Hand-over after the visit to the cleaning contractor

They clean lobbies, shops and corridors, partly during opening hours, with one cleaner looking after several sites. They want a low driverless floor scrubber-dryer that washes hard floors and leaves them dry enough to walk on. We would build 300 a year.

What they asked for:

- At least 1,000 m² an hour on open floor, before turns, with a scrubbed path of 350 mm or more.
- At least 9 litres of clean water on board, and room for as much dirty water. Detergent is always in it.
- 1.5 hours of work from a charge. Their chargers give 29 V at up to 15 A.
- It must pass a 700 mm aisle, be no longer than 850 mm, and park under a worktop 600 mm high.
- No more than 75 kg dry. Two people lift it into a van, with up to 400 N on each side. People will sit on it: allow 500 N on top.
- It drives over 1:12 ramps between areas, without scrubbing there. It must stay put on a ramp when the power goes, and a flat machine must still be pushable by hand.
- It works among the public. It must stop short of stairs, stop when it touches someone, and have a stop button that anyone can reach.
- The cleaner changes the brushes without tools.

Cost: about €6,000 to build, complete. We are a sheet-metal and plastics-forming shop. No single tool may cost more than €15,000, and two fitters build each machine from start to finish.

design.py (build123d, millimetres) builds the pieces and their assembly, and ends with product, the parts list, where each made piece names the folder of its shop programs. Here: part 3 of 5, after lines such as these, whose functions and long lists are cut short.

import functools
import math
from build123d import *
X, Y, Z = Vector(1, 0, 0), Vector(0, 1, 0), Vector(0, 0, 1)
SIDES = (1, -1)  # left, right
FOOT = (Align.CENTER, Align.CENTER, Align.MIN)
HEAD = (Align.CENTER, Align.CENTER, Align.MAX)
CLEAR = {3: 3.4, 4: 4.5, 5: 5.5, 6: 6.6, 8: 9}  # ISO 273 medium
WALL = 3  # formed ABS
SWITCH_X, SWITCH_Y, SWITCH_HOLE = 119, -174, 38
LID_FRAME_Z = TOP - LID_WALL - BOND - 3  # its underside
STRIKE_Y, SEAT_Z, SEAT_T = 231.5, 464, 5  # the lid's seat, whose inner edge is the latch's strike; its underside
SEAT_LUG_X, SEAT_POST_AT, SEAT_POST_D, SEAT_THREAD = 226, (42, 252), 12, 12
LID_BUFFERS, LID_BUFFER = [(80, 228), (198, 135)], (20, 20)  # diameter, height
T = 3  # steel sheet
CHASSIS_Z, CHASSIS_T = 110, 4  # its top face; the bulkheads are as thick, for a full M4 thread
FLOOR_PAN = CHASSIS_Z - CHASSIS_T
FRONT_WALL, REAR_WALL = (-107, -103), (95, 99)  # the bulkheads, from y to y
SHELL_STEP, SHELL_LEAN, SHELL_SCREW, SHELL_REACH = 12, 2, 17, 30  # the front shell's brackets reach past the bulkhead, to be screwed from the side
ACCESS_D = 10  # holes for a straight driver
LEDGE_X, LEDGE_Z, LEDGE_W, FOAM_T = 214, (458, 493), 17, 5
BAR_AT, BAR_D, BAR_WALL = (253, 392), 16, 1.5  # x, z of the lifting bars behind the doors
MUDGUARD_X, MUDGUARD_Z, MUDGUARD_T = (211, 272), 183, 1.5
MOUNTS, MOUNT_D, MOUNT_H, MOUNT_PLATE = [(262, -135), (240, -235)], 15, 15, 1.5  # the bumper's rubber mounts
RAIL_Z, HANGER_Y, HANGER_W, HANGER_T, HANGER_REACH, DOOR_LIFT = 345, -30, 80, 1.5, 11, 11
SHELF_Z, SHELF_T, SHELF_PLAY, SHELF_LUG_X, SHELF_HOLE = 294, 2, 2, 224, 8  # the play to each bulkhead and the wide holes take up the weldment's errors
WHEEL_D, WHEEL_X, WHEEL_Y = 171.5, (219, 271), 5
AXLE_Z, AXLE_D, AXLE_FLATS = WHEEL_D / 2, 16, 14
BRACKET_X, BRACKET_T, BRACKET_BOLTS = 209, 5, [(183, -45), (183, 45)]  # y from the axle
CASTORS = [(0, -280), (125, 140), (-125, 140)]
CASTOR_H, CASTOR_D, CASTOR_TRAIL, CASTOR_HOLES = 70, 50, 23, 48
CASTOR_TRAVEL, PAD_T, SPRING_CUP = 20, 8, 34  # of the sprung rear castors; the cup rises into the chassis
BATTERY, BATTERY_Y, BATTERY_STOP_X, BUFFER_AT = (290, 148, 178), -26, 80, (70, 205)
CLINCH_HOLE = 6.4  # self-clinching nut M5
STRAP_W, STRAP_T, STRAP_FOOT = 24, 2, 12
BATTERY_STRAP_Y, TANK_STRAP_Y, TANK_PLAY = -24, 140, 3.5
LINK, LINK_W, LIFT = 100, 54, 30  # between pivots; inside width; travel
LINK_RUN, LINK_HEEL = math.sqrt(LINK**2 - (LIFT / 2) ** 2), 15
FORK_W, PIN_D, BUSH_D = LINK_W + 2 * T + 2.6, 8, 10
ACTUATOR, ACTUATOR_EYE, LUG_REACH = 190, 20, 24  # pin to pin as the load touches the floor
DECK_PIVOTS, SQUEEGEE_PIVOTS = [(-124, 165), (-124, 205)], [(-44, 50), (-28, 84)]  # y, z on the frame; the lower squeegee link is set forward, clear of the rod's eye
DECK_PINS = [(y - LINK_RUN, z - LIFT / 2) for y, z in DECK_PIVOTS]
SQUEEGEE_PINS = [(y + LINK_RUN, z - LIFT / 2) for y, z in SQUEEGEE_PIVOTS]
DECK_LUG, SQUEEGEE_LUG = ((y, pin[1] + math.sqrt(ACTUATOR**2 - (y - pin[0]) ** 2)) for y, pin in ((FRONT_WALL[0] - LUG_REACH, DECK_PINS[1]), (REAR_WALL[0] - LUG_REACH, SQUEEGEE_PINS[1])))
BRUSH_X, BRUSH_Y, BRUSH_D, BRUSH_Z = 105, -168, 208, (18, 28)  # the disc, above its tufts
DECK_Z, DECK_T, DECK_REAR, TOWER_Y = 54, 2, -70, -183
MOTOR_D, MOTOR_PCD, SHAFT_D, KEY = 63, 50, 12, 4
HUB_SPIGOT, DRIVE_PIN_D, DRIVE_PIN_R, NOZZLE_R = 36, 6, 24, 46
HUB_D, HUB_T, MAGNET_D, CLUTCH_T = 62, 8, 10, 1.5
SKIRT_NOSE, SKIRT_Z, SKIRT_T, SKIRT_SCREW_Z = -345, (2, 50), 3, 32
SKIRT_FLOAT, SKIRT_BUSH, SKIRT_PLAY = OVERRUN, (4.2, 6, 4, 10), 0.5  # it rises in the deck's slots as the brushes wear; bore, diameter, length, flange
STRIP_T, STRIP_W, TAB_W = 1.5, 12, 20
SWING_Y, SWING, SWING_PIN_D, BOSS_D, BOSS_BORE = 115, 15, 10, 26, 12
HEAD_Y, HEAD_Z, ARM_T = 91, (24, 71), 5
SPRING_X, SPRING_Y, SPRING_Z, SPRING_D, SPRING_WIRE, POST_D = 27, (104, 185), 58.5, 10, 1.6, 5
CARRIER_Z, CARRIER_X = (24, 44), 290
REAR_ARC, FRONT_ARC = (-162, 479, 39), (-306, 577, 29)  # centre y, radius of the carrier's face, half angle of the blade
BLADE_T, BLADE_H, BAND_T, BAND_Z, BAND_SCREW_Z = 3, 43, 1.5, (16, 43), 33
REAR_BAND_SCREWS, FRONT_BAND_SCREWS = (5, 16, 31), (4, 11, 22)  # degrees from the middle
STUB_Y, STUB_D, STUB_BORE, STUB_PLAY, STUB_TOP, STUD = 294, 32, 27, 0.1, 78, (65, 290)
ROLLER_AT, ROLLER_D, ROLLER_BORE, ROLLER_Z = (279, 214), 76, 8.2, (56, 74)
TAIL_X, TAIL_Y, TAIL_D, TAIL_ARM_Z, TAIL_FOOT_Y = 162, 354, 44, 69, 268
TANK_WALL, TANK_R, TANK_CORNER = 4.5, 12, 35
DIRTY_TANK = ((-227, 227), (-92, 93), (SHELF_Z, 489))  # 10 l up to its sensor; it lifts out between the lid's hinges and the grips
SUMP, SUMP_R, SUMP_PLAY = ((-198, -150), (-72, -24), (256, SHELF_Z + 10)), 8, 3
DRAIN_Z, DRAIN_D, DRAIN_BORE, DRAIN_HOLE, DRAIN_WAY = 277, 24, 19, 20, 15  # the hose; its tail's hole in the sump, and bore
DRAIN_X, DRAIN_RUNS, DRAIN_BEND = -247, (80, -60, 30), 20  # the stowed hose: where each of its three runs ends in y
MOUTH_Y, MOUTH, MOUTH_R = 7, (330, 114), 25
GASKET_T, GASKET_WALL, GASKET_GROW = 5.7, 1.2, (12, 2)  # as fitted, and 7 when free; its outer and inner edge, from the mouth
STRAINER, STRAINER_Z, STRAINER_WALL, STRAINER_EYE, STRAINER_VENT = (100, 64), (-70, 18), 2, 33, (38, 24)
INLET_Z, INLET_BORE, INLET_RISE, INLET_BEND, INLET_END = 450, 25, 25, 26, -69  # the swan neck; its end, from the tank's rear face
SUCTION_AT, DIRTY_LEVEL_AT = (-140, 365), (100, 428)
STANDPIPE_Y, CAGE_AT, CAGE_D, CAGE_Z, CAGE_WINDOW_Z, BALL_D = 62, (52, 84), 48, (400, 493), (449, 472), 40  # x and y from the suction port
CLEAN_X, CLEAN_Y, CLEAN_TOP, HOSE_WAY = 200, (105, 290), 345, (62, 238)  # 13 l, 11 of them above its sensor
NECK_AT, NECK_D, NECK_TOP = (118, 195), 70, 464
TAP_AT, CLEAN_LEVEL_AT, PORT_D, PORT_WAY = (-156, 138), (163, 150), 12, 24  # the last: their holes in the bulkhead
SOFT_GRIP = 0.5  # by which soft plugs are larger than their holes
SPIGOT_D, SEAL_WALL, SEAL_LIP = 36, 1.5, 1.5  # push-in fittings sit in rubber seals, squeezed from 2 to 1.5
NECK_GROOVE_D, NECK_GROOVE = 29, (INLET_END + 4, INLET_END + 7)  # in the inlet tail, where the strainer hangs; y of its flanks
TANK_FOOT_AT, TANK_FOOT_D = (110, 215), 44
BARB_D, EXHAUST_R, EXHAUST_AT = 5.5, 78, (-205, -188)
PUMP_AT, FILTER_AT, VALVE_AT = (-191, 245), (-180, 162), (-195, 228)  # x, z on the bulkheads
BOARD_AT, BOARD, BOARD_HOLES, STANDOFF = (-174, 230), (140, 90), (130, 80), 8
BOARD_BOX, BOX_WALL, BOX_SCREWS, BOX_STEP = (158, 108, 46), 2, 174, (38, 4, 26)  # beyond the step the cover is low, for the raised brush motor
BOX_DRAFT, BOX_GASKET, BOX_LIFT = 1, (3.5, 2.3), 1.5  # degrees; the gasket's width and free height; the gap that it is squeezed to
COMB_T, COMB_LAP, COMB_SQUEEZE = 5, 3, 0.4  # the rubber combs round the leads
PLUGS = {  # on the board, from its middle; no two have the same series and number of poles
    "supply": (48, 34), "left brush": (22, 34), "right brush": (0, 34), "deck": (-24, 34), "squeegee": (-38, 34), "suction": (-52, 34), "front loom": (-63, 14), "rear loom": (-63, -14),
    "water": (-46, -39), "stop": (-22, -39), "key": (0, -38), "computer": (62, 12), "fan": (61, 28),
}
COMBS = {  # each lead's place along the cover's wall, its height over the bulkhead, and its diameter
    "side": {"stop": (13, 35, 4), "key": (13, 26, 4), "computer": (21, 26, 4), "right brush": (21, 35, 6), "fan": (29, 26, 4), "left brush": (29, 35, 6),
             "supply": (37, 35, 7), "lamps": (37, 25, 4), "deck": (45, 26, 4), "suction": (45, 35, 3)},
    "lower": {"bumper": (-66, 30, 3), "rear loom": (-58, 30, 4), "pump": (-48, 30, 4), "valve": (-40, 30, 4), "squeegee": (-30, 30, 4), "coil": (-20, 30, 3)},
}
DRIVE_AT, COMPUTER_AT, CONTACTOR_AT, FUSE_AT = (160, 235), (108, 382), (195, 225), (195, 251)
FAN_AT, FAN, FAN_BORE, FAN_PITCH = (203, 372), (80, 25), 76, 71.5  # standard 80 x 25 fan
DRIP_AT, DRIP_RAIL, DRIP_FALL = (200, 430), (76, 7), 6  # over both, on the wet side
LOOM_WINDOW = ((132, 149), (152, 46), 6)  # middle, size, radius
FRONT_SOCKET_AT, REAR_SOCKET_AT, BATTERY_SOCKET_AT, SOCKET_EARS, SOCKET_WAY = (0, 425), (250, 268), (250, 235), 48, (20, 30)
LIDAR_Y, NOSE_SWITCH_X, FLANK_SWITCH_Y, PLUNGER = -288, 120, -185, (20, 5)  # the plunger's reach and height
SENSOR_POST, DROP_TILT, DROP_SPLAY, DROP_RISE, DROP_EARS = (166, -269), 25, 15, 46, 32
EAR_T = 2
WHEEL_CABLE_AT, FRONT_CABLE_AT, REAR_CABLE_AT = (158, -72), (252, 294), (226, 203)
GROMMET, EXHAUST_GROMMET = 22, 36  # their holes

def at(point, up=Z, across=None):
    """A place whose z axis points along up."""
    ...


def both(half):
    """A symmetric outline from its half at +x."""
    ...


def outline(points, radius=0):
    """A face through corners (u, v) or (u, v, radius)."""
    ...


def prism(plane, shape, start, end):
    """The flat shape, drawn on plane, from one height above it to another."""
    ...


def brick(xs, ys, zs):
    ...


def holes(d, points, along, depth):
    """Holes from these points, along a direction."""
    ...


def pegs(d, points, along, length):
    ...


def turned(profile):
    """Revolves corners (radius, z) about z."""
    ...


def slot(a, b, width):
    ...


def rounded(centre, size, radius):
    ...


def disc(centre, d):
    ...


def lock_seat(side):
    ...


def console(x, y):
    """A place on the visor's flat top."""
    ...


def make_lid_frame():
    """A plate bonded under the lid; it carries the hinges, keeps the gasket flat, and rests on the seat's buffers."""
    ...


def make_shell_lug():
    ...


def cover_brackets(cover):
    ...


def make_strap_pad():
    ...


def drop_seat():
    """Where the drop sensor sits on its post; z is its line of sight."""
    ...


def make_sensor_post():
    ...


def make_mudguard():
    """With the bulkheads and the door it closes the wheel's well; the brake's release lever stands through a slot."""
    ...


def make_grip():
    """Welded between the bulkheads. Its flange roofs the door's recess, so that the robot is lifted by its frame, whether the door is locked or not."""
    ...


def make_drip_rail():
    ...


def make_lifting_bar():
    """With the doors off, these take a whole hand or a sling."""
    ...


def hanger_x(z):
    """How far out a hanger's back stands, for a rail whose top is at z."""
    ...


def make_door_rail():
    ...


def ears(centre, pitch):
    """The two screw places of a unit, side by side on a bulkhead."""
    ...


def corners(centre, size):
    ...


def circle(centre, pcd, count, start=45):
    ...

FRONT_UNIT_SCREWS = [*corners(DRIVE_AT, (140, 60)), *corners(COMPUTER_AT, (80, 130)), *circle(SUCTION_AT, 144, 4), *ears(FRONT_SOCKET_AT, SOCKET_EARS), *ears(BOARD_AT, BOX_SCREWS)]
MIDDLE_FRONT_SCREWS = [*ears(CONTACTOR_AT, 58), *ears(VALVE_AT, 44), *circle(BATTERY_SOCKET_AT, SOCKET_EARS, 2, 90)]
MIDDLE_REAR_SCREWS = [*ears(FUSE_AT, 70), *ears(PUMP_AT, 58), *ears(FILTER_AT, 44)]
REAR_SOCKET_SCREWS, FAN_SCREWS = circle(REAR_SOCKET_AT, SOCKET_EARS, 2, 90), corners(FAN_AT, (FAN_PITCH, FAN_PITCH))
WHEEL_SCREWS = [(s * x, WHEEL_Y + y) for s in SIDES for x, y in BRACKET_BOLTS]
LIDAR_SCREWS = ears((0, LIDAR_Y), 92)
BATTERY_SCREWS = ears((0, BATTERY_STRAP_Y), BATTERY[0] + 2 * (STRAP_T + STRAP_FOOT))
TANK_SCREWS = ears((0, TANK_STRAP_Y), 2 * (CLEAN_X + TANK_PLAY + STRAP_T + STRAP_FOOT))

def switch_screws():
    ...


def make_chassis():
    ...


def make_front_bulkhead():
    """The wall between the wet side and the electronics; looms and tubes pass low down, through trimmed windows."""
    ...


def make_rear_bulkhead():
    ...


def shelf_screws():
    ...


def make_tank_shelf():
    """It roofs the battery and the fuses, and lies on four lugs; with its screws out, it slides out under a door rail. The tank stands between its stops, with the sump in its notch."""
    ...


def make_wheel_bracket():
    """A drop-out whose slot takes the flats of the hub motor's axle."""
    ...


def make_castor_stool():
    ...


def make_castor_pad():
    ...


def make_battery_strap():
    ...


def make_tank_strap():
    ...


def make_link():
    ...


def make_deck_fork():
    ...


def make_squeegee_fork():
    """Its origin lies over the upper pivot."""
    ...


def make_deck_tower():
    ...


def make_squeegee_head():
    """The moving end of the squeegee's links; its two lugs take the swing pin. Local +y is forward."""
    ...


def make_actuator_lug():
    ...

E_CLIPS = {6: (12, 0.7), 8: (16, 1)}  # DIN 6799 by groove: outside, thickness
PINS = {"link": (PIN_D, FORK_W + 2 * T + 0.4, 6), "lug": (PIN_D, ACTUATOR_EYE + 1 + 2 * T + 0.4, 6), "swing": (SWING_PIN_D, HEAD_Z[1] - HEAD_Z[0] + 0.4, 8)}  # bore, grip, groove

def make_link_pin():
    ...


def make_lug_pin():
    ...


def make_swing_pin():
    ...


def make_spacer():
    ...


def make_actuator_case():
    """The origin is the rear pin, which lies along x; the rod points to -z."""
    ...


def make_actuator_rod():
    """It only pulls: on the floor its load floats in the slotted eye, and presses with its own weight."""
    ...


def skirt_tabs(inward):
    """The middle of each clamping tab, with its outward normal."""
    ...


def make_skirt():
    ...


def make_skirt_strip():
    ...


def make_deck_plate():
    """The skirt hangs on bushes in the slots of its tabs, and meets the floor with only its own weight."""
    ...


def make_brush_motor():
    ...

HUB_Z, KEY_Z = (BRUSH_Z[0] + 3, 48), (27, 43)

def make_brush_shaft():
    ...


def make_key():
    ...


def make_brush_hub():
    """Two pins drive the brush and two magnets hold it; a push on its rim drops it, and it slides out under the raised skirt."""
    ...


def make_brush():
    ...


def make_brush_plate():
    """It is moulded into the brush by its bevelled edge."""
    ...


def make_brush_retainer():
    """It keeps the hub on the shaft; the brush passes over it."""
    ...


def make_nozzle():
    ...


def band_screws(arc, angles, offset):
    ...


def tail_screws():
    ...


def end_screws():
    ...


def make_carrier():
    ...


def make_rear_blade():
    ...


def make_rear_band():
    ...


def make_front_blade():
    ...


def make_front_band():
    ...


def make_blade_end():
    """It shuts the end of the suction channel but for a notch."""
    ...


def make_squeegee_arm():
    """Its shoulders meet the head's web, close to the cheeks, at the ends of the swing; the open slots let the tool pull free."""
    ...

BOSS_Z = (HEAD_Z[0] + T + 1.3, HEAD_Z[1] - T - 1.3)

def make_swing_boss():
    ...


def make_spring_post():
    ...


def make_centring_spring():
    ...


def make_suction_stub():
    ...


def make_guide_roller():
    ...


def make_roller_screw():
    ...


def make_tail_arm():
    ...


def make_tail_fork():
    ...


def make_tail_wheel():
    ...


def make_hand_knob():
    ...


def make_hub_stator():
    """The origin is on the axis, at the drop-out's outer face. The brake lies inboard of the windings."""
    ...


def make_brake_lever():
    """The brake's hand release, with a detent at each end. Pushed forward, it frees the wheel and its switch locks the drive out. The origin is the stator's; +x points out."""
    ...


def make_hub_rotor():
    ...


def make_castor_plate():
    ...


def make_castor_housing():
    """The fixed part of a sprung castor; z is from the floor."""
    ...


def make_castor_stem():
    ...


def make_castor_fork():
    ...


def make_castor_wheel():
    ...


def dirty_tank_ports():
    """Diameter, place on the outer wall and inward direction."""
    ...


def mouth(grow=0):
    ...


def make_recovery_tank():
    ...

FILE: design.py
def clean_tank_body(depth):
    """Its plan follows the tail, with a way for the suction hose; the filler neck rises under the lid, and two feet locate it in the chassis."""
    x, (y0, y1), (gap, floor) = CLEAN_X - depth, (CLEAN_Y[0] + depth, CLEAN_Y[1] - depth), (HOSE_WAY[0] + depth, HOSE_WAY[1] - depth)
    with BuildPart() as p:
        extrude(outline(both([(x, y0, 25 - depth), (x, y1, 95 - depth), (gap, y1, 25 - depth), (gap, floor, 25 + depth)])).moved(Pos(Z=CHASSIS_Z + depth)), CLEAN_TOP - CHASSIS_Z - 2 * depth)
        fillet(p.edges().group_by(Axis.Z)[0] + p.edges().group_by(Axis.Z)[-1], 12 - depth)
        r, foot = NECK_D / 2 - depth, CLEAN_TOP - depth
        neck = outline([(0, foot - 1), (r + 9 + depth, foot - 1), (r + 9 + depth, foot), (r, foot, 8 + depth), (r, NECK_TOP - depth, 8 - depth), (0, NECK_TOP - depth)])
        add(Solid.revolve(Plane.XZ * neck, 360, Axis.Z).moved(Pos(*NECK_AT)))
        r = TANK_FOOT_D / 2 - 1.5 - depth / 2
        add([Solid.make_cone(r - 4, r, CHASSIS_T, Plane((*place, FLOOR_PAN + depth))) for place in both([TANK_FOOT_AT])])
    return p.part


def clean_tank_ports():
    return [(PORT_D + 2 * SEAL_WALL, (x, CLEAN_Y[0], z), Y) for x, z in (TAP_AT, CLEAN_LEVEL_AT)]


FILLER_D = 50


def make_clean_tank():
    with BuildPart() as p:
        add(clean_tank_body(0))
        add(clean_tank_body(TANK_WALL), mode=Mode.SUBTRACT)
        holes(FILLER_D, [(*NECK_AT, NECK_TOP)], -Z, TANK_WALL + 1)
        for d, point, inward in clean_tank_ports():
            holes(d, [point], inward, TANK_WALL + 1)
    return p.part


def make_filler_cap():
    with BuildPart() as p:
        turned([(0, -10), (FILLER_D / 2 - 1, -10), ((FILLER_D + SOFT_GRIP) / 2, -8), ((FILLER_D + SOFT_GRIP) / 2, 0), (31, 0), (31, 5, 2), (0, 5)])
        add(brick((-22, 22), (-3, 3), (5, 15)))
    return p.part


def make_lid_gasket():
    """A hollow sponge profile, vented outward. The shut lid flattens it by a fifth, with about 25 N all round."""
    outer, inner = GASKET_GROW
    with BuildPart() as p:
        extrude(mouth(outer) - mouth(inner), GASKET_T)
        fillet(p.edges().group_by(Axis.Z)[0], 4)
        hollow = prism(Plane.XY, mouth(outer - GASKET_WALL) - mouth(inner + GASKET_WALL), GASKET_WALL, GASKET_T - GASKET_WALL)
        add(hollow.fillet(4 - GASKET_WALL, hollow.edges().group_by(Axis.Z)[0]), mode=Mode.SUBTRACT)
        holes(1.2, [(MOUTH[0] / 2 + outer - 3, MOUTH_Y, 4.8)], X, 4)
    return p.part


def make_inlet_tail():
    """A swan neck that spills high up and near the tank's middle, so that nothing runs back down the hose. It is pushed through its seal from inside, where its plate stands under the roof and keeps it upright.
    The origin is on the tank's rear face."""
    r, inside, start = STUB_D / 2, -TANK_WALL - SEAL_LIP, -11
    turn = math.degrees(math.acos(1 - INLET_RISE / (2 * INLET_BEND)))
    with BuildPart() as p:
        with BuildLine(Plane.YZ) as path:
            Line((36, 0), (start, 0))
            rise = JernArc((start, 0), (-1, 0), INLET_BEND, -turn)
            crest = JernArc(rise @ 1, rise % 1, INLET_BEND, turn)
            Line(crest @ 1, (INLET_END, INLET_RISE))
        with BuildSketch(Plane.XZ.offset(-36)):
            Circle(r)
            Circle(INLET_BORE / 2, mode=Mode.SUBTRACT)
        sweep(path=path.wire())
        add(prism(Plane.XZ, outline([(-22, -21, 15), (22, -21, 15), (22, 30.5, 2), (-22, 30.5, 2)]) - disc((0, 0), STUB_D - 1), -inside, 3 - inside))
        for y in (SEAL_LIP, 20, 28):  # barbs: one keeps it in its seal, two hold the hose
            revolve(outline([(r - 1, y), (r + 0.5, y), (r + 0.5, y + 0.5), (r - 1, y + 8)]), Axis.Y)
        add(sleeve(NECK_GROOVE_D, STUB_D + 2, NECK_GROOVE[1] - NECK_GROOVE[0]).moved(at((0, NECK_GROOVE[0], INLET_RISE), Y)), mode=Mode.SUBTRACT)
    return p.part


def strainer_body(depth):
    low, high = STRAINER_Z
    rim = rounded((0, STRAINER[1] / 2), [size - 2 * depth for size in STRAINER], 10 - depth)
    body = Solid.extrude_taper(rim.moved(Pos(Z=high)), Z * (low + depth - high), 1)
    return body.fillet(4 - depth, body.edges().group_by(Axis.Z)[0])


def strainer_eye():
    return Solid.make_cone(STRAINER_EYE / 2 + 0.1, STRAINER_EYE / 2 - 0.1, 8, Plane((0, -2, (NECK_GROOVE_D - STRAINER_EYE) / 2), z_dir=Y))


def strainer_vent():
    (width, depth), top, middle = STRAINER_VENT, STRAINER_Z[1], STRAINER[1] / 2
    shape = outline([(middle - width / 2 - 2, top, 0), (middle - width / 2, top - depth, 4), (middle + width / 2, top - depth, 4), (middle + width / 2 + 2, top, 0)])
    return prism(Plane.YZ, shape, -STRAINER[0], 0)


def make_strainer():
    """A slotted basket that hangs by its eye in the inlet's groove, and is lifted off by the lip on its rim; +y points into the tank. It is the baffle too: the air leaves by the side away from the float."""
    top = STRAINER_Z[1]
    with BuildPart() as p:
        add(strainer_body(0))
        add(Solid.extrude_taper(rounded((0, STRAINER[1] + 4), (60, 22), 6).moved(Pos(Z=top)), Z * -STRAINER_WALL, 1))
        add(strainer_body(STRAINER_WALL), mode=Mode.SUBTRACT)
        add([brick((x - 1.2, x + 1.2), (16, 56), (-72, -60)) for x in range(-36, 37, 6)], mode=Mode.SUBTRACT)
        add([strainer_eye(), strainer_vent()], mode=Mode.SUBTRACT)
    return p.part


def make_float_cage():
    """A standpipe with a caged ball; its spigot passes the tank's wall into the suction motor. The ball floats in a closed well, and the air comes in above it, through 2700 mm2 of demister mesh.
    The origin is on the tank's outer face."""
    (low, top), (sill, seat), pipe = (z - SUCTION_AT[1] for z in CAGE_Z), (z - SUCTION_AT[1] for z in CAGE_WINDOW_Z), (0, STANDPIPE_Y)
    with BuildPart() as p:
        pegs(SPIGOT_D, [(0, -27, 0)], Y, STANDPIPE_Y + 27)
        pegs(46, [(0, TANK_WALL + SEAL_LIP, 0)], Y, 4)
        pegs(38, [(*pipe, -19)], Z, top + 19)
        add(prism(Plane.XY, slot(pipe, CAGE_AT, 36), seat, top))
        pegs(CAGE_D, [(*CAGE_AT, low)], Z, seat + 2 - low)
        holes(30, [(0, -27, 0)], Y, STANDPIPE_Y + 27)
        holes(32, [(*pipe, -16)], Z, top + 14)
        add(prism(Plane.XY, slot(pipe, CAGE_AT, 32), seat + 2, top - 2), mode=Mode.SUBTRACT)
        holes(CAGE_D - 4, [(*CAGE_AT, low + 2)], Z, seat - low - 2)
        holes(28, [(*CAGE_AT, seat)], Z, 2)
        holes(5, [(x, y, low) for x, y in circle(CAGE_AT, 30, 4)], Z, 2)
        with Locations(*[at((x, y, sill), Z, Vector(x, y) - Vector(CAGE_AT)) for x, y in circle(CAGE_AT, CAGE_D - 4, 6)]):
            Box(8, 19.5, seat - sill, align=FOOT, mode=Mode.SUBTRACT)
    return p.part


def make_float_ball():
    with BuildPart() as p:
        Sphere(BALL_D / 2)
    return p.part


DRAIN_FLANGE, DRAIN_NECK, DRAIN_BEAD = (13, 3), (DRAIN_BORE / 2 + 0.25, 21), (DRAIN_BORE / 2 + 0.75, 23)  # radius, and how far each reaches from the sump's wall
DRAIN_TIP, DRAIN_STUB, CLAMP_Z = (DRAIN_BORE / 2 - 0.25, 27), (DRAIN_HOLE / 2 - 0.05, -6), (8, 17)


def make_drain_tail():
    """It is spin-welded into the sump; the hose's clamp sits behind its bead."""
    bore, (flange, face), (neck, end), (stub, inner) = DRAIN_WAY / 2, DRAIN_FLANGE, DRAIN_NECK, DRAIN_STUB
    with BuildPart() as p:
        turned([(bore, inner), DRAIN_STUB, (stub, 0), (flange, 0), DRAIN_FLANGE, (neck, face), DRAIN_NECK, (DRAIN_BEAD[0], end), DRAIN_BEAD, DRAIN_TIP, (bore, DRAIN_TIP[1])])
    return p.part


def make_hose_clamp():
    """Drawn tight, in the drain hose's coordinates; its wing points to the rear."""
    r, (low, high) = DRAIN_D / 2 - 0.3, CLAMP_Z
    worm, middle = -r - 4.5, (low + high) / 2
    with BuildPart() as p:
        add(sleeve(2 * r, 2 * r + 1.4, high - low).moved(Pos(Z=low)))
        add(brick((-8, 8), (worm - 4, -r - 0.3), CLAMP_Z))
        pegs(6, [(-8, worm, middle)], -X, 14)
        add(brick((-34, -22), (worm - 10, worm + 10), (middle - 1, middle + 1)))
    return p.part


def make_drain_hose():
    """A cuff that is clamped on the drain tail, and a stretch hose that ends in a tap. It lies folded on the mudguard behind the right door; +z points out of the tank, and +x forward."""
    r, out, drop = DRAIN_D / 2, SUMP[0][0] - DRAIN_X, DRAIN_Z - MUDGUARD_Z - DRAIN_D / 2
    first, second, third = (sum(SUMP[1]) / 2 - y for y in DRAIN_RUNS)
    with BuildPart() as p:
        with BuildLine() as path:
            FilletPolyline((0, 0, DRAIN_FLANGE[1]), (0, 0, out), (first, 0, out), (first, -drop / 2, out), (second, -drop / 2, out), (second, -drop, out), (third, -drop, out), radius=DRAIN_BEND)
        with BuildSketch(Plane.XY.offset(DRAIN_FLANGE[1])):
            Circle(r)
            Circle(DRAIN_BORE / 2, mode=Mode.SUBTRACT)
        sweep(path=path.wire())
        pegs(DRAIN_D - 1, [(third, -drop, out)], -X, 36)
        pegs(10, [(third - 18, -drop, out)], Z, 17)
        add(brick((third - 21, third - 15), (-8 - drop, 20 - drop), (out + 17, out + 22)))
    return p.part


BARBED_STEM = [(5, -11), (PORT_D / 2 + 0.3, -TANK_WALL - 2 * SEAL_LIP), (PORT_D / 2, -TANK_WALL - 2 * SEAL_LIP), (PORT_D / 2, 0), (7.5, 0)]


def make_level_sensor():
    with BuildPart() as p:
        turned([(0, -22), (5, -17), *BARBED_STEM, (7.5, 20 - SEAL_LIP), (0, 20 - SEAL_LIP)])
    return p.part


def make_tank_tap():
    with BuildPart() as p:
        turned([(2, -11), *BARBED_STEM, (7.5, 34), (BARB_D / 2, 34), (BARB_D / 2, 44 - SEAL_LIP), (2, 44 - SEAL_LIP)])
        add(brick((-2, 2), (7, 18), (16, 32)))
    return p.part


# ---------------------------------------------------------------- bought units, each standing on z = 0
def foot(screws, margin=6):
    """A mounting flange through these screw places."""
    xs, ys = zip(*screws)
    extrude(rounded((0, 0), (max(xs) - min(xs) + 2 * margin, max(ys) - min(ys) + 2 * margin), 3), EAR_T)
    holes(CLEAR[4], [(x, y, 0) for x, y in screws], Z, EAR_T)


def make_battery():
    with BuildPart() as p:
        extrude(rounded((0, 0), BATTERY[:2], 8), BATTERY[2])
        pegs(14, [(BATTERY[0] / 2, s * 42, 150) for s in SIDES], X, 10)
    return p.part

def make_suction_motor():
    with BuildPart() as p:
        turned([(18.3, 1.2), (22, 1.2), (22, 0), (65, 0), (65, 48, 8), (42, 54), (42, 112, 6), (0, 112), (0, 30), (18.3, 30)])
        for x, y in circle((0, 0), 144, 4):
            add(prism(Plane.XY, slot((x * 0.8, y * 0.8), (x, y), 14), 0, EAR_T))
        holes(CLEAR[4], [(x, y, 0) for x, y in circle((0, 0), 144, 4)], Z, EAR_T)
        add(prism(Plane.XY, slot((0, -50), (0, -EXHAUST_R), 32), 12, 44))
        pegs(25, [(0, -EXHAUST_R, 44)], Z, 16)
        holes(22, [(0, -EXHAUST_R, 16)], Z, 44)
    return p.part


def make_pump():
    with BuildPart() as p:
        foot(ears((0, 0), 58))
        add(brick((-21, 21), (-34, 8), (0, 46)))
        pegs(38, [(0, 8, 24)], Y, 24)
        pegs(BARB_D, [(11, -34, 30)], -Y, 8)
        pegs(BARB_D, [(-11, -15, 46)], Z, 10)
    return p.part


def make_water_filter():
    with BuildPart() as p:
        foot(ears((0, 0), 44))
        add(brick((-14, 14), (-10, 10), (0, 16)))
        pegs(26, [(0, 0, 16)], Z, 34)
        pegs(BARB_D, [(0, 0, 30)], Y, 20)
        pegs(BARB_D, [(0, 0, 50)], Z, 8)
    return p.part


def make_water_valve():
    with BuildPart() as p:
        foot(ears((0, 0), 44))
        add(brick((-14, 14), (-14, 14), (0, 24)))
        pegs(26, [(0, 0, 24)], Z, 32)
        pegs(BARB_D, [(0, 0, 56)], Z, 10)
        pegs(BARB_D, [(s * 7, -14, 14) for s in SIDES], -Y, 10)
    return p.part


def make_contactor():
    with BuildPart() as p:
        foot(ears((0, 0), 58))
        pegs(42, [(0, 0, 0)], Z, 50)
        pegs(8, [(s * 11, 0, 50) for s in SIDES], Z, 8)
    return p.part


def make_fuse_block():
    with BuildPart() as p:
        foot(ears((0, 0), 70))
        add(prism(Plane.XY, rounded((0, 0), (56, 44), 4), 0, 30))
    return p.part


def make_servo_drive():
    with BuildPart() as p:
        foot(corners((0, 0), (140, 60)))
        add(prism(Plane.XY, rounded((0, 0), (126, 84), 3), 0, 26))
        add([brick((x - 2, x + 2), (-45, 45), (20, 26)) for x in range(-54, 55, 9)], mode=Mode.SUBTRACT)
        add(brick((-80, 80), (-20, 20), (0, 1)), mode=Mode.SUBTRACT)
    return p.part


def make_computer():
    with BuildPart() as p:
        foot(corners((0, 0), (130, 80)))
        add(prism(Plane.XY, rounded((0, 0), (116, 104), 4), 0, 42))
        add([brick((x - 2, x + 2), (-55, 55), (32, 42)) for x in range(-48, 49, 8)], mode=Mode.SUBTRACT)
    return p.part


def make_lidar():
    with BuildPart() as p:
        foot(ears((0, 0), 92))
        turned([(0, 0), (38, 0), (38, 22), (35, 23), (35, 42, 3), (0, 42)])
    return p.part


def make_bump_switch():
    with BuildPart() as p:
        foot(ears((0, 0), 30), 5)
        add(brick((-9, 9), (-7, 9), (0, 9)))
        pegs(5, [(0, -PLUNGER[0], PLUNGER[1])], Y, PLUNGER[0] - 7)
    return p.part


def make_drop_sensor():
    with BuildPart() as p:
        foot(ears((0, 0), DROP_EARS), 5)
        add(brick((-10, 10), (-6, 6), (0, 14)))
        holes(5, [(x, y, 13) for x, y in ears((0, 0), 9)], Z, 1)
    return p.part


def make_loom_socket():
    """A keyed socket with a cover's plug in it."""
    with BuildPart() as p:
        foot(ears((0, 0), SOCKET_EARS))
        extrude(rounded((0, 0), (36, 24), 3), 12)
        extrude(outline([(-15, -9), (15, -9), (13, 9), (-13, 9)], 2), 22)
    return p.part


def make_rear_socket():
    """A keyed socket through the bulkhead, with the rear cover's plug in it."""
    with BuildPart() as p:
        add(make_loom_socket())
        extrude(rounded((0, 0), [size - 2 for size in SOCKET_WAY[::-1]], 2), -10)
    return p.part


def make_battery_socket():
    with BuildPart() as p:
        foot(ears((0, 0), SOCKET_EARS))
        extrude(rounded((0, 0), (36, 24), 3), 30)
        add(prism(Plane.XY, rounded((0, 0), (30.2, 16.2), 2), 16, 30), mode=Mode.SUBTRACT)
    return p.part


def make_battery_plug():
    """Pulled by its handle, it cuts the battery off."""
    with BuildPart() as p:
        add(prism(Plane.XY, rounded((0, 0), (30, 16), 2), 16, 30))
        add(prism(Plane.XY, rounded((0, 0), (34, 20), 3), 30, 52))
        add(prism(Plane.YZ, outline([(9, 36), (24, 36), (24, 52), (18, 52), (18, 42), (9, 42)], 1.5), -14, 14))
    return p.part


def make_fan():
    size, depth = FAN
    with BuildPart() as p:
        extrude(rounded((0, 0), (size, size), 4), depth)
        holes(FAN_BORE, [(0, 0, 0)], Z, depth)
        holes(CLEAR[4], corners((0, 0), (FAN_PITCH, FAN_PITCH)), Z, depth)
        pegs(32, [(0, 0, 2)], Z, depth - 2)
        add([brick((0, FAN_BORE / 2 + 1), (-1.5, 1.5), (depth - 2.5, depth)).rotate(Axis.Z, 45 + 90 * k) for k in range(4)])
        add([(Pos(Z=12) * Rot(X=40) * brick((12, FAN_BORE / 2 - 2.5), (-9, 9), (-0.6, 0.6))).rotate(Axis.Z, 360 * k / 7) for k in range(7)])
    return p.part


def make_window_trim():
    _, size, radius = LOOM_WINDOW

    def edge(grow):
        return rounded((0, 0), [length + 2 * grow for length in size], radius + grow)

    with BuildPart() as p:
        add(prism(Plane.XY, edge(SEAL_LIP) - edge(-2), -CHASSIS_T - SEAL_LIP, SEAL_LIP))
        add(prism(Plane.XY, edge(3) - edge(0), -CHASSIS_T, 0), mode=Mode.SUBTRACT)
    return p.part


def make_console_hub():
    with BuildPart() as p:
        extrude(rounded((0, 0), (70, 40), 3), -14)
    return p.part


def box_plan(grow):
    return rounded((0, 0), [size + 2 * grow for size in BOARD_BOX[:2]], 4 + grow)


def comb_plane(which):
    """The inner face of the cover's wall that a comb lies against: x along the wall, y away from the bulkhead."""
    u, v = (size / 2 - BOX_WALL for size in BOARD_BOX[:2])
    return Plane((u, 0, 0), x_dir=Y, z_dir=X) if which == "side" else Plane((0, -v, 0), x_dir=X, z_dir=-Y)


def comb_outline(which, grow, top, flare=0):
    places = [along for along, _, _ in COMBS[which].values()]
    low, high = min(places) - 3 - grow, max(places) + 3 + grow
    return outline([(low - flare, 0), (high + flare, 0), (high, top), (low, top)])


def comb_notches():
    return [prism(comb_plane(which), comb_outline(which, 0.5, BOARD_BOX[2] - BOX_WALL - COMB_LAP, 0.7), -1, BOX_WALL) for which in COMBS]


def board_cover_body(wall):
    (width, height, depth), (step_u, step_v, low) = BOARD_BOX, BOX_STEP
    step = outline([(step_u - wall, -height), (width, -height), (width, step_v + wall), (step_u - wall, step_v + wall, 3 + wall)])
    with BuildPart() as p:
        extrude(box_plan(-wall), depth - wall, taper=BOX_DRAFT)
        fillet(p.edges().group_by(Axis.Z)[-1], 3 - wall)
        extrude(step.moved(Pos(Z=depth)), depth - low + wall, dir=-Z, taper=BOX_DRAFT, mode=Mode.SUBTRACT)
    return p.part


def gasket_room():
    return prism(Plane.XY, box_plan(BOX_GASKET[0] - BOX_WALL + 0.5), 0, BOX_LIFT)


def make_board_cover():
    """A hood over the board and its plugs. It goes on last, on a foam gasket, and its drafted walls wedge on the combs that hold the leads."""
    with BuildPart() as p:
        foot(ears((0, 0), BOX_SCREWS))
        extrude(rounded((0, 0), (BOX_SCREWS - 8, 12), 1), BOX_LIFT + BOX_WALL + 1, taper=BOX_DRAFT)
        add(board_cover_body(0))
        add([board_cover_body(BOX_WALL), gasket_room(), *comb_notches()], mode=Mode.SUBTRACT)
    return p.part


def make_cover_gasket():
    width, height = BOX_GASKET
    with BuildPart() as p:
        extrude(box_plan(width - BOX_WALL) - box_plan(-BOX_WALL), height)
    return p.part


def comb(which):
    """A rubber block that stands on the bulkhead; each lead is pressed through a slit into a hole of its own size."""
    top = BOARD_BOX[2] - BOX_WALL + COMB_SQUEEZE
    with BuildPart() as p:
        extrude(comb_outline(which, COMB_LAP, top), -COMB_T)
        for along, height, d in COMBS[which].values():
            holes(d, [(along, height, 0)], -Z, COMB_T)
            add(brick((along - 0.2, along + 0.2), (height, top), (-COMB_T, 0)), mode=Mode.SUBTRACT)
    return p.part


def make_side_comb():
    return comb("side")


def make_lower_comb():
    return comb("lower")


def make_hole_plug():
    r = (ACCESS_D + SOFT_GRIP) / 2
    with BuildPart() as p:
        turned([(0, -CHASSIS_T), (r - 1, -CHASSIS_T), (r, 1 - CHASSIS_T), (r, 0), (r + 1.5, 0), (r + 1.5, 1.5), (0, 1.5)])
    return p.part


def make_cleaning_board():
    with BuildPart() as p:
        extrude(rounded((0, 0), BOARD, 0), 1.6)
        holes(3.2, [(x, y, 0) for x, y in corners((0, 0), BOARD_HOLES)], Z, 1.6)
    return p.part


# ---------------------------------------------------------------- standard parts
CAP_HEADS = {3: (5.5, 2.5), 4: (7, 3), 5: (8.5, 4), 6: (10, 5), 8: (13, 6)}  # ISO 4762: head, key
BUTTON_HEADS = {4: (7.6, 2.2, 2.5), 5: (9.5, 2.75, 3), 6: (10.5, 3.3, 4)}  # ISO 7380: head, height, key


def socket(key, top, depth):
    with BuildSketch(Plane.XY.offset(top)) as shape:
        RegularPolygon(key / 2, 6, major_radius=False)
    extrude(shape.sketch, -depth, mode=Mode.SUBTRACT)


@functools.cache
def screw(name):
    d, length = (int(n) for n in name.split("M")[1].split("x"))
    tip = [(0, -length), (0.38 * d, -length), (d / 2, 0.12 * d - length), (d / 2, 0)]
    with BuildPart() as p:
        if name.startswith("ISO4762"):
            head, key = CAP_HEADS[d]
            turned([*tip, (head / 2, 0), (head / 2, 0.9 * d), (0.45 * head, d), (0, d)])
            socket(key, d, 0.55 * d)
        else:
            head, height, key = BUTTON_HEADS[d]
            turned([*tip, (head / 2, 0), (head / 2, 0.2 * height), (0.4 * head, 0.6 * height), (0.22 * head, height), (0, height)])
            socket(key, height, 0.6 * height)
    return p.part


def nut(d, across, height):
    with BuildPart() as p:
        with BuildSketch():
            RegularPolygon(across / 2, 6, major_radius=False)
            Circle(d / 2, mode=Mode.SUBTRACT)
        extrude(amount=height)
    return p.part


def sleeve(bore, d, length, edge=0):
    with BuildPart() as p:
        with BuildSketch():
            Circle(d / 2)
            Circle(bore / 2, mode=Mode.SUBTRACT)
        extrude(amount=length)
        if edge:
            chamfer(p.edges().filter_by(GeomType.CIRCLE).group_by(SortBy.RADIUS)[-1], edge)
    return p.part


def flanged_bush(bore, d, length, flange):
    with BuildPart() as p:
        turned([(bore / 2, 1), (flange / 2, 1), (flange / 2, 0), (d / 2, 0), (d / 2, 1.8 - length), (d / 2 - 0.45, 1 - length), (bore / 2, 1 - length)])
    return p.part


def e_clip(groove):
    outside, t = E_CLIPS[groove]
    with BuildPart() as p:
        add(sleeve(groove, outside, t))
        add(brick((0, outside), (-0.43 * groove, 0.43 * groove), (0, t)), mode=Mode.SUBTRACT)
    return p.part


def dowel(d, length):
    with BuildPart() as p:
        Cylinder(d / 2, length, align=FOOT)
        chamfer(p.edges().filter_by(GeomType.CIRCLE), d / 10)
    return p.part


def grommet(hole, t):
    """A rubber grommet in a sheet that lies on z = 0."""
    r, rim = hole / 2, hole / 2 + min(1.5, hole / 15)
    with BuildPart() as p:
        turned([(r - 2, -SEAL_LIP, 0.8), (rim, -SEAL_LIP, 0.8), (rim, 0), (r, 0), (r, t), (rim, t), (rim, t + SEAL_LIP, 0.8), (r - 2, t + SEAL_LIP, 0.8)])
    return p.part


LOCK_NUTS = {4: (7, 3.2, 5), 6: (10, 5.2, 7), 8: (13, 6.8, 9.2)}  # ISO 10511: across flats, hexagon, height


def lock_nut(d):
    across, body, height = LOCK_NUTS[d]
    with BuildPart() as p:
        add(nut(d, across, body))
        turned([(d / 2, body), (0.47 * across, body), (0.4 * across, height), (d / 2, height)])
    return p.part


def make_clinch_nut():
    with BuildPart() as p:
        turned([(2.5, -0.9), (CLINCH_HOLE / 2, -0.9), (CLINCH_HOLE / 2, 0), (4.35, 0), (4.35, 2), (2.5, 2)])
    return p.part


def make_magnet():
    with BuildPart() as p:
        Cylinder(MAGNET_D / 2, HUB_T, align=FOOT)
        chamfer(p.edges().filter_by(GeomType.CIRCLE), 0.2)
    return p.part


def make_battery_buffer():
    with BuildPart() as p:
        Cylinder(5, 3, align=HEAD)
    return p.part


def make_standoff():
    with BuildPart() as p:
        add(nut(3, 5.5, STANDOFF))
        pegs(3, [(0, 0, 2)], -Z, 8)
    return p.part


# ---------------------------------------------------------------- places
def seated(seat, sunk=0, along=Z):
    """A place on a cover's skin, or so far under it, with y toward along."""
    point, normal = seat
    return at(point - normal * sunk, normal, along.cross(normal))


def on_front(point, across=X):
    return at((point[0], FRONT_WALL[0], point[1]), -Y, across)


def behind_front(point):
    return at((point[0], FRONT_WALL[1], point[1]), Y, -X)


def before_rear(point):
    return at((point[0], REAR_WALL[0], point[1]), -Y, X)


def behind_rear(point):
    return at((point[0], REAR_WALL[1], point[1]), Y, -X)


def unit_screws():
    places = [on_front(p) for p in FRONT_UNIT_SCREWS] + [behind_front(p) for p in MIDDLE_FRONT_SCREWS] + [before_rear(p) for p in MIDDLE_REAR_SCREWS]
    places += [Pos(*p, CHASSIS_Z) for p in LIDAR_SCREWS + switch_screws()] + [place * Pos(*ear) for place in DROP_SENSORS for ear in ears((0, 0), DROP_EARS)]
    return [place * Pos(Z=EAR_T) for place in places + [behind_rear(p) for p in REAR_SOCKET_SCREWS]]


def side_point(yz, x=0):
    return Vector(x, *yz)


def link_places():
    """Lower and upper link of the deck, then of the squeegee; each web lies below."""
    return [at(side_point(a), side_point(b) - side_point(a), X * math.copysign(1, a[0] - b[0])) * Pos(Y=-LINK_HEEL) for a, b in zip(DECK_PIVOTS + SQUEEGEE_PIVOTS, DECK_PINS + SQUEEGEE_PINS)]


PIVOTS = DECK_PIVOTS + SQUEEGEE_PIVOTS + DECK_PINS + SQUEEGEE_PINS
LIFTS = {"deck": (DECK_LUG, DECK_PINS[1]), "squeegee": (SQUEEGEE_LUG, SQUEEGEE_PINS[1])}  # the two pins of each actuator
LINK_PINS = [at(side_point(p, FORK_W / 2 + T), X) for p in PIVOTS]
LUG_PINS = [at(side_point(lug, (ACTUATOR_EYE + 1) / 2 + T), X) for lug, _ in LIFTS.values()]
SWING_PIN = Pos(0, SWING_Y, HEAD_Z[1])
BRUSHES = [(s * BRUSH_X, BRUSH_Y) for s in SIDES]
AXLES = [at((s * BRACKET_X, WHEEL_Y, AXLE_Z), X * s, Y) for s in SIDES]
SPRING_ENDS = [[(s * SPRING_X, y, SPRING_Z) for y in (SPRING_Y[0] + POST_D / 2, SPRING_Y[1] - POST_D / 2)] for s in SIDES]
SHELF_LUGS = [at((s * SHELF_LUG_X, y, SHELF_Z - SHELF_T - CHASSIS_T), Z, way) for y, way in ((FRONT_WALL[0], Y), (REAR_WALL[1], -Y)) for s in SIDES]
SEAT_LUGS = [at((s * SEAT_LUG_X, REAR_WALL[0], SEAT_Z - CHASSIS_T), Z, Y) for s in SIDES]
BUFFER_PLACES = [Pos(*p, LID_FRAME_Z - LID_BUFFER[1]) for p in both(LID_BUFFERS)]
MIDDLE_TIES = [Pos(Y=(FRONT_WALL[1] + REAR_WALL[0]) / 2) * Rot(Z=turn) for turn in (0, 180)]
SUCTION_PORT, DRAIN_PORT = Pos(SUCTION_AT[0], DIRTY_TANK[1][0], SUCTION_AT[1]), at(dirty_tank_ports()[2][1], -X, -Y)
SENSOR_POSTS = [Pos(s * SENSOR_POST[0], SENSOR_POST[1], CHASSIS_Z) * Rot(Z=s * DROP_SPLAY) for s in SIDES]
DROP_SENSORS = [post * drop_seat() for post in SENSOR_POSTS]
MOUNT_PLACES = [Pos(s * x, y, CHASSIS_Z) for s in SIDES for x, y in MOUNTS]
SEALED_PORTS = [*clean_tank_ports(), dirty_tank_ports()[3]]  # tap and both level sensors
CASTOR_SCREWS = [corners(castor, (CASTOR_HOLES, CASTOR_HOLES)) for castor in CASTORS]
BAND_SCREWS = band_screws(REAR_ARC, REAR_BAND_SCREWS, BLADE_T + BAND_T) + [(point, -out) for point, out in band_screws(FRONT_ARC, FRONT_BAND_SCREWS, -BLADE_T - BAND_T)]
BAND_SCREWS += [(point + out * (BLADE_T + 1), out) for point, out in end_screws()]


def clip_place(pin_place, kind):
    _, grip, groove = PINS[kind]
    return pin_place * Pos(Z=-grip - E_CLIPS[groove][1] - 0.025)


def actuator_place(lift, end):
    lug, eye = (side_point(p) for p in LIFTS[lift])
    return at((lug, eye)[end], lug - eye, X)


def stroke(lift):
    """How far the rod draws in to raise its load."""
    lug, eye = (side_point(p) for p in LIFTS[lift])
    return ACTUATOR - (lug - eye - Z * LIFT).length


def switch_place(side):
    return console(side * SWITCH_X, SWITCH_Y)


def hanger_places():
    return [at((s * hanger_x(z), HANGER_Y, z), Z, X * s) for s in SIDES for z in (CHASSIS_Z, RAIL_Z)]


def shell_screws():
    return [place * at((-SHELL_STEP, SHELL_SCREW, 0), X) for place in cover_brackets("Front shell")]


def grommet_places():
    walls = [at((x, y, z), Y) for y, (x, z) in ((FRONT_WALL[0], FRONT_CABLE_AT), (REAR_WALL[0], REAR_CABLE_AT))]
    return [Pos(*p, FLOOR_PAN) for p in both([WHEEL_CABLE_AT])] + walls


def on_port(port, out=0):
    """A place on a tank's outer face, or so far outside it; z points out."""
    _, point, inward = port
    return at(Vector(point) - inward * out, -inward, Z)


def lock_place(side):
    return seated(lock_seat(side)) * Rot(Z=90 + 90 * side)


# ---------------------------------------------------------------- words of the product
def copies(name, *numbers):
    """Copy names: all up to one number, or from the first number to the second."""
    first, last = numbers if len(numbers) == 2 else (1, numbers[0])
    return [f"{name}-{k}" for k in range(first, last + 1)]


def xyz(vector):
    return [round(c, 4) for c in Vector(vector)]


def made(material, finish, *names):
    return {name: {"folder": name.lower().replace(" ", "_"), "material": material, "finish": finish} for name in names}


def unit(name, grams, finish="black plastic", material="ABS", threads=(), **more):
    return {"bought": name, "grams": grams, "finish": finish, "material": material, **({"threads": list(threads)} if threads else {}), **more}


def thread(male, d, pitch, start, end):
    return {"male": male, "d": d, "pitch": pitch, "from": xyz(start), "to": xyz(end)}


def hinge(name, on, point, axis, moves=None, **more):
    return {"name": name, "type": "hinge", "on": on, "moves": moves or name, "at": xyz(point), "axis": xyz(axis), **more}


def put(names, way=None, travel=60):
    return {"put": [names] if isinstance(names, str) else names, **({"from": xyz(way), "travel": travel} if way else {})}


def put_by(names, *moves):
    return {"put": [names] if isinstance(names, str) else names, "path": [xyz(move) for move in moves]}


def nutted(kind, *numbers):
    """Brackets that have their clinch nuts in."""
    return ["@" + copy.lower() for copy in copies(f"{kind} bracket", *numbers)]


def group(name, *steps):
    return {"group": name, "steps": list(steps)}


def cable(d, finish, *way):
    """A cable through points (x, y, z) of the frame, or (body, x, y, z); it heads from the point before to the one after."""
    bodies = [p[0] if isinstance(p[0], str) else "frame" for p in way]
    points = [Vector(tuple(p)[-3:]) for p in way]
    legs = [(b - a).normalized() for a, b in zip(points, points[1:])]
    headings = [(a + b).normalized() for a, b in zip([legs[0], *legs], [*legs, legs[-1]])]
    return {"d": d, "finish": finish, "through": [[body, xyz(p), xyz(h)] for body, p, h in zip(bodies, points, headings)]}


def from_plug(plug, lead, *inside):
    """The first points of a lead on one of the board's plugs: from the board, by points (u, v, height) under the cover, and out through its hole in a comb."""
    which = next(name for name, leads in COMBS.items() if lead in leads)
    hole = [comb_plane(which).from_local_coords((*COMBS[which][lead][:2], out)) for out in (-COMB_T - 1, BOX_WALL + 1)]
    return [on_unit(on_front(BOARD_AT), *point) for point in ((*PLUGS[plug], STANDOFF + 1.6), *inside, *hole)]


def on_unit(place, *point):
    return tuple((place * Pos(*point)).position)


def lamp_lead(seat):
    """A lamp's rear end, and a point behind it."""
    return [tuple(seat[0] - seat[1] * depth) for depth in (WALL + 12, WALL + 26)]


def flipped(way):
    return [(*p[:-3], -p[-3], *p[-2:]) for p in way]


if __name__ == "__main__":
    m4x6, m5x10, m5x12 = (screw(f"ISO4762 {size}") for size in ("M4x6", "M5x10", "M5x12"))
    link_bush, swing_bush = flanged_bush(8, 10, 5.5, 15), flanged_bush(10, 12, 10, 18)
    assembly = Compound(children=[
        Pos() * make_chassis(),  # Chassis-1
        Pos() * make_front_bulkhead(),  # Front bulkhead-1
        Pos() * make_rear_bulkhead(),  # Rear bulkhead-1
        Pos(Y=FRONT_WALL[0]) * Rot(Z=180) * make_deck_fork(),  # Deck fork-1
        at((0, SQUEEGEE_PIVOTS[1][0], FLOOR_PAN), Y, X) * make_squeegee_fork(),  # Squeegee fork-1
        *[at((s * (ACTUATOR_EYE + 1 + T) / 2, y + LUG_REACH, z), X, -Y) * make_actuator_lug() for (y, z), _ in LIFTS.values() for s in SIDES],  # Actuator lug
        *[place * make_door_rail() for place in (Pos(Z=RAIL_Z), Pos(Z=RAIL_Z - T) * Rot(Y=180))],  # Door rail
        at((*CASTORS[0], CASTOR_H), -Y, X) * make_castor_stool(),  # Castor stool-1
        *[Pos(*p, FLOOR_PAN - PAD_T) * make_castor_pad() for p in CASTORS[1:]],  # Castor pad
        *[place * make_mudguard() for place in MIDDLE_TIES],  # Mudguard
        *[place * make_grip() for place in MIDDLE_TIES],  # Grip
        *[at((x, FRONT_WALL[1], z), Y) * make_lifting_bar() for x, z in both([BAR_AT])],  # Lifting bar
        *[place * at((-SHELL_STEP - STRAP_T, 0, 0), -X, Y) * make_shell_lug() for place in cover_brackets("Front shell")],  # Shell lug
        *[place * make_shell_lug() for place in SHELF_LUGS + SEAT_LUGS],  # Frame lug
        *[Pos(s * DRIP_AT[0], FRONT_WALL[1], DRIP_AT[1]) * Rot(Y=-s * DRIP_FALL) * make_drip_rail() for s in SIDES],  # Drip rail
        *[place * make_sensor_post() for place in SENSOR_POSTS],  # Sensor post
        *[place * grommet(GROMMET, CHASSIS_T) for place in grommet_places()],  # Grommet
        Pos(*EXHAUST_AT, FLOOR_PAN) * grommet(EXHAUST_GROMMET, CHASSIS_T),  # Exhaust grommet-1
        *[on_front(p) * make_window_trim() for p in both(LOOM_WINDOW[:1])],  # Window trim
        at((SUCTION_AT[0], FRONT_WALL[0], SUCTION_AT[1]), Y) * grommet(SPIGOT_D + 2 * SEAL_WALL, CHASSIS_T),  # Motor seal-1
        *[Pos(Y=WHEEL_Y) * Rot(Z=turn) * make_wheel_bracket() for turn in (0, 180)],  # Wheel bracket
        *[Pos(*p, CHASSIS_Z + BRACKET_T) * screw("ISO4762 M8x20") for p in WHEEL_SCREWS],  # Wheel bracket screw
        *[at((*p, FLOOR_PAN), -Z) * lock_nut(8) for p in WHEEL_SCREWS],  # Wheel bracket nut
        *[place * make_hub_stator() for place in AXLES],  # Hub motor stator
        *[place * make_hub_rotor() for place in AXLES],  # Hub motor wheel
        *[Pos(s * BRACKET_X, WHEEL_Y, AXLE_Z) * Rot(Z=90 - 90 * s) * make_brake_lever() for s in SIDES],  # Brake lever
        *[place * Pos(Z=-BRACKET_T - 8) * nut(AXLE_D, 24, 8) for place in AXLES],  # Axle nut
        Pos(*CASTORS[0], CASTOR_H) * make_castor_plate(),  # Castor plate-1
        Pos(*CASTORS[0], CASTOR_H) * make_castor_fork(),  # Castor fork-1
        at((0, CASTORS[0][1] + CASTOR_TRAIL, CASTOR_D / 2), X) * make_castor_wheel(),  # Castor wheel-1
        *[at((*p, CASTOR_H - 2), -Z) * screw("ISO4762 M6x12") for p in CASTOR_SCREWS[0]],  # Castor screw
        *[Pos(*p, CASTOR_H + T) * lock_nut(6) for p in CASTOR_SCREWS[0]],  # Castor nut
        *[Pos(*p) * make_castor_housing() for p in CASTORS[1:]],  # Rear castor housing
        *[Pos(*p) * make_castor_stem() for p in CASTORS[1:]],  # Rear castor stem
        *[Pos(*p, CASTOR_H) * make_castor_fork() for p in CASTORS[1:]],  # Rear castor fork
        *[at((x, y + CASTOR_TRAIL, CASTOR_D / 2), X) * make_castor_wheel() for x, y in CASTORS[1:]],  # Rear castor wheel
        *[at((*p, FLOOR_PAN - PAD_T - 2), -Z) * screw("ISO4762 M6x8") for places in CASTOR_SCREWS[1:] for p in places],  # Rear castor screw
        *[place * make_link() for place in link_places()],  # Link
        *[place * at((s * (LINK_W / 2 + T), LINK_HEEL, z), X * s) * link_bush for place in link_places() for s in SIDES for z in (0, LINK)],  # Link bush
        *[place * make_link_pin() for place in LINK_PINS],  # Link pin
        *[place * make_lug_pin() for place in LUG_PINS],  # Lug pin
        *[clip_place(place, kind) * e_clip(6) for kind, places in (("link", LINK_PINS), ("lug", LUG_PINS)) for place in places],  # Pin clip
        *[at(side_point(eye, s * (ACTUATOR_EYE / 2 + 0.1)), X * s) * make_spacer() for _, eye in LIFTS.values() for s in SIDES],  # Spacer
        *[actuator_place(lift, 0) * make_actuator_case() for lift in LIFTS],  # Actuator case
        *[actuator_place(lift, 1) * make_actuator_rod() for lift in LIFTS],  # Actuator rod
        Pos() * make_deck_plate(),  # Deck plate-1
        Pos(Y=TOWER_Y) * Rot(Z=180) * make_deck_tower(),  # Deck tower-1
        *[Pos(*p, DECK_Z) * make_brush_motor() for p in BRUSHES],  # Brush motor
        *[Pos(*p) * make_brush_shaft() for p in BRUSHES],  # Brush motor shaft
        *[at((x, y, DECK_Z - DECK_T), -Z) * screw("ISO7380 M5x12") for p in BRUSHES for x, y in circle(p, MOTOR_PCD, 4)],  # Brush motor screw
        *[Pos(*p) * make_key() for p in BRUSHES],  # Key
        *[Pos(*p) * make_brush_hub() for p in BRUSHES],  # Brush hub
        *[Pos(x, y + s * DRIVE_PIN_R, BRUSH_Z[0] + 2) * dowel(DRIVE_PIN_D + 0.08, 16) for x, y in BRUSHES for s in SIDES],  # Drive pin
        *[Pos(*p) * make_brush() for p in BRUSHES],  # Brush
        *[Pos(*p, BRUSH_Z[1] - CLUTCH_T) * make_brush_plate() for p in BRUSHES],  # Brush plate
        *[Pos(x + s * DRIVE_PIN_R, y, BRUSH_Z[1]) * make_magnet() for x, y in BRUSHES for s in SIDES],  # Brush magnet
        *[Pos(*p, HUB_Z[0] - T) * make_brush_retainer() for p in BRUSHES],  # Brush retainer
        *[at((*p, HUB_Z[0] - T), -Z) * screw("ISO7380 M6x16") for p in BRUSHES],  # Brush screw
        *[Pos(x, y - NOZZLE_R, DECK_Z) * make_nozzle() for x, y in BRUSHES],  # Nozzle
        Pos() * make_skirt(),  # Skirt-1
        Pos() * make_skirt_strip(),  # Skirt strip-1
        *[at(point + Z * SKIRT_SCREW_Z, normal) * screw("ISO7380 M4x16") for point, normal in skirt_tabs(-STRIP_T)],  # Skirt screw
        *[at(point + Z * SKIRT_SCREW_Z, normal) * flanged_bush(*SKIRT_BUSH) for point, normal in skirt_tabs(SKIRT_T + 1)],  # Skirt bush
        *[at(point + Z * SKIRT_SCREW_Z, -normal) * sleeve(4.3, 12, 1) for point, normal in skirt_tabs(SKIRT_T + SKIRT_BUSH[2])],  # Skirt washer
        *[at(point + Z * SKIRT_SCREW_Z, -normal) * lock_nut(4) for point, normal in skirt_tabs(SKIRT_T + SKIRT_BUSH[2] + 1)],  # Skirt nut
        Pos(Y=HEAD_Y) * Rot(Z=180) * make_squeegee_head(),  # Squeegee head-1
        SWING_PIN * make_swing_pin(),  # Swing pin-1
        clip_place(SWING_PIN, "swing") * e_clip(8),  # Swing pin clip-1
        Pos() * make_squeegee_arm(),  # Squeegee arm-1
        Pos(0, SWING_Y, BOSS_Z[0]) * make_swing_boss(),  # Swing boss-1
        *[at((0, SWING_Y, z), way) * swing_bush for z, way in zip(BOSS_Z, (-Z, Z))],  # Swing bush
        *[at((s * SPRING_X, y, z), way) * make_spring_post() for y, z, way in zip(SPRING_Y, (HEAD_Z[1] - T, CARRIER_Z[1] + ARM_T), (-Z, Z)) for s in SIDES],  # Spring post
        *[at(start, Y) * make_centring_spring() for start, _ in SPRING_ENDS],  # Centring spring
        Pos() * make_carrier(),  # Carrier-1
        Pos(0, STUB_Y, CARRIER_Z[0]) * make_suction_stub(),  # Suction stub-1
        Pos() * make_rear_blade(),  # Rear blade-1
        Pos() * make_rear_band(),  # Rear band-1
        Pos() * make_front_blade(),  # Front blade-1
        Pos() * make_front_band(),  # Front band-1
        *[at((x, 0, 0), X, Y) * make_blade_end() for x in (CARRIER_X, -CARRIER_X - BLADE_T)],  # Blade end
        *[at(point + out * BLADE_T, out) * sleeve(5.3, 10, 1) for point, out in end_screws()],  # End washer
        *[at(point, out) * screw("ISO7380 M5x12") for point, out in BAND_SCREWS],  # Band screw
        *[Pos(s * STUD[0], STUD[1], CARRIER_Z[1] + ARM_T) * make_hand_knob() for s in SIDES],  # Hand knob
        *[Pos(s * ROLLER_AT[0], ROLLER_AT[1]) * make_guide_roller() for s in SIDES],  # Guide roller

        *[Pos(s * ROLLER_AT[0], ROLLER_AT[1], CARRIER_Z[1]) * make_roller_screw() for s in SIDES],  # Roller screw
        *[Pos(X=s * TAIL_X) * make_tail_arm() for s in SIDES],  # Tail arm
        *[Pos(x, y, CARRIER_Z[1] + T) * m5x12 for x, y in tail_screws()],  # Tail arm screw
        *[Pos(s * TAIL_X, TAIL_Y) * make_tail_fork() for s in SIDES],  # Tail fork
        *[at((s * TAIL_X, TAIL_Y, TAIL_D / 2), X) * make_tail_wheel() for s in SIDES],  # Tail wheel
        *[Pos(s * TAIL_X, TAIL_Y, z) * nut(8, 13, 4) for z in (TAIL_ARM_Z - T - 4, TAIL_ARM_Z) for s in SIDES],  # Tail nut
        Pos(0, BATTERY_Y, CHASSIS_Z) * make_battery(),  # Battery-1
        *[at((x, FRONT_WALL[1], z), -Y) * make_battery_buffer() for x, z in both([BUFFER_AT])],  # Battery buffer
        Pos(0, BATTERY_STRAP_Y, CHASSIS_Z) * make_battery_strap(),  # Battery strap-1
        Pos(0, TANK_STRAP_Y, CHASSIS_Z) * make_tank_strap(),  # Tank strap-1
        Pos(0, TANK_STRAP_Y, CLEAN_TOP + TANK_PLAY - FOAM_T) * make_strap_pad(),  # Strap pad-1
        *[Pos(*p, CHASSIS_Z + STRAP_T) * m4x6 for p in BATTERY_SCREWS + TANK_SCREWS],  # Strap screw
        Pos() * make_tank_shelf(),  # Tank shelf-1
        *[Pos(*p, SHELF_Z) * sleeve(5.3, 15, 2) for p in shelf_screws()],  # Shelf washer
        *[Pos(*p, SHELF_Z + 2) * screw("ISO4762 M5x8") for p in shelf_screws()],  # Shelf screw
        Pos() * make_clean_tank(),  # Clean tank-1
        Pos(*NECK_AT, NECK_TOP) * make_filler_cap(),  # Filler cap-1
        *[on_port(port, -TANK_WALL) * grommet(port[0], TANK_WALL) for port in SEALED_PORTS],  # Port seal
        on_port(SEALED_PORTS[0], SEAL_LIP) * make_tank_tap(),  # Tank tap-1
        *[on_port(port, SEAL_LIP) * make_level_sensor() for port in SEALED_PORTS[1:]],  # Level sensor
        Pos() * make_recovery_tank(),  # Recovery tank-1
        Pos(0, DIRTY_TANK[1][1], INLET_Z) * make_inlet_tail(),  # Inlet tail-1
        on_port(dirty_tank_ports()[0], -TANK_WALL) * grommet(STUB_D + 2 * SEAL_WALL, TANK_WALL),  # Inlet seal-1
        on_port(dirty_tank_ports()[1], -TANK_WALL) * grommet(SPIGOT_D + 2 * SEAL_WALL, TANK_WALL),  # Suction seal-1
        Pos(0, DIRTY_TANK[1][1] + NECK_GROOVE[1] - 0.2, INLET_Z + INLET_RISE) * Rot(Z=180) * make_strainer(),  # Strainer-1
        SUCTION_PORT * make_float_cage(),  # Float cage-1
        SUCTION_PORT * Pos(*CAGE_AT, CAGE_Z[0] + 2 + BALL_D / 2 - SUCTION_AT[1]) * make_float_ball(),  # Float ball-1
        DRAIN_PORT * make_drain_tail(),  # Drain tail-1
        DRAIN_PORT * make_drain_hose(),  # Drain hose-1
        DRAIN_PORT * make_hose_clamp(),  # Hose clamp-1
        Pos() * make_lid_frame(),  # Lid frame-1
        Pos(Z=LID_FRAME_Z - GASKET_T) * make_lid_gasket(),  # Lid gasket-1
        on_front(DRIVE_AT) * make_servo_drive(),  # Servo drive-1
        on_front(COMPUTER_AT, Z) * make_computer(),  # Computer-1
        on_front(FAN_AT) * make_fan(),  # Fan-1
        *[on_front(p) * Pos(Z=FAN[1]) * screw("ISO4762 M4x30") for p in FAN_SCREWS],  # Fan screw
        on_front(SUCTION_AT, -Z) * make_suction_motor(),  # Suction motor-1
        behind_front(CONTACTOR_AT) * make_contactor(),  # Contactor-1
        behind_front(VALVE_AT) * make_water_valve(),  # Water valve-1
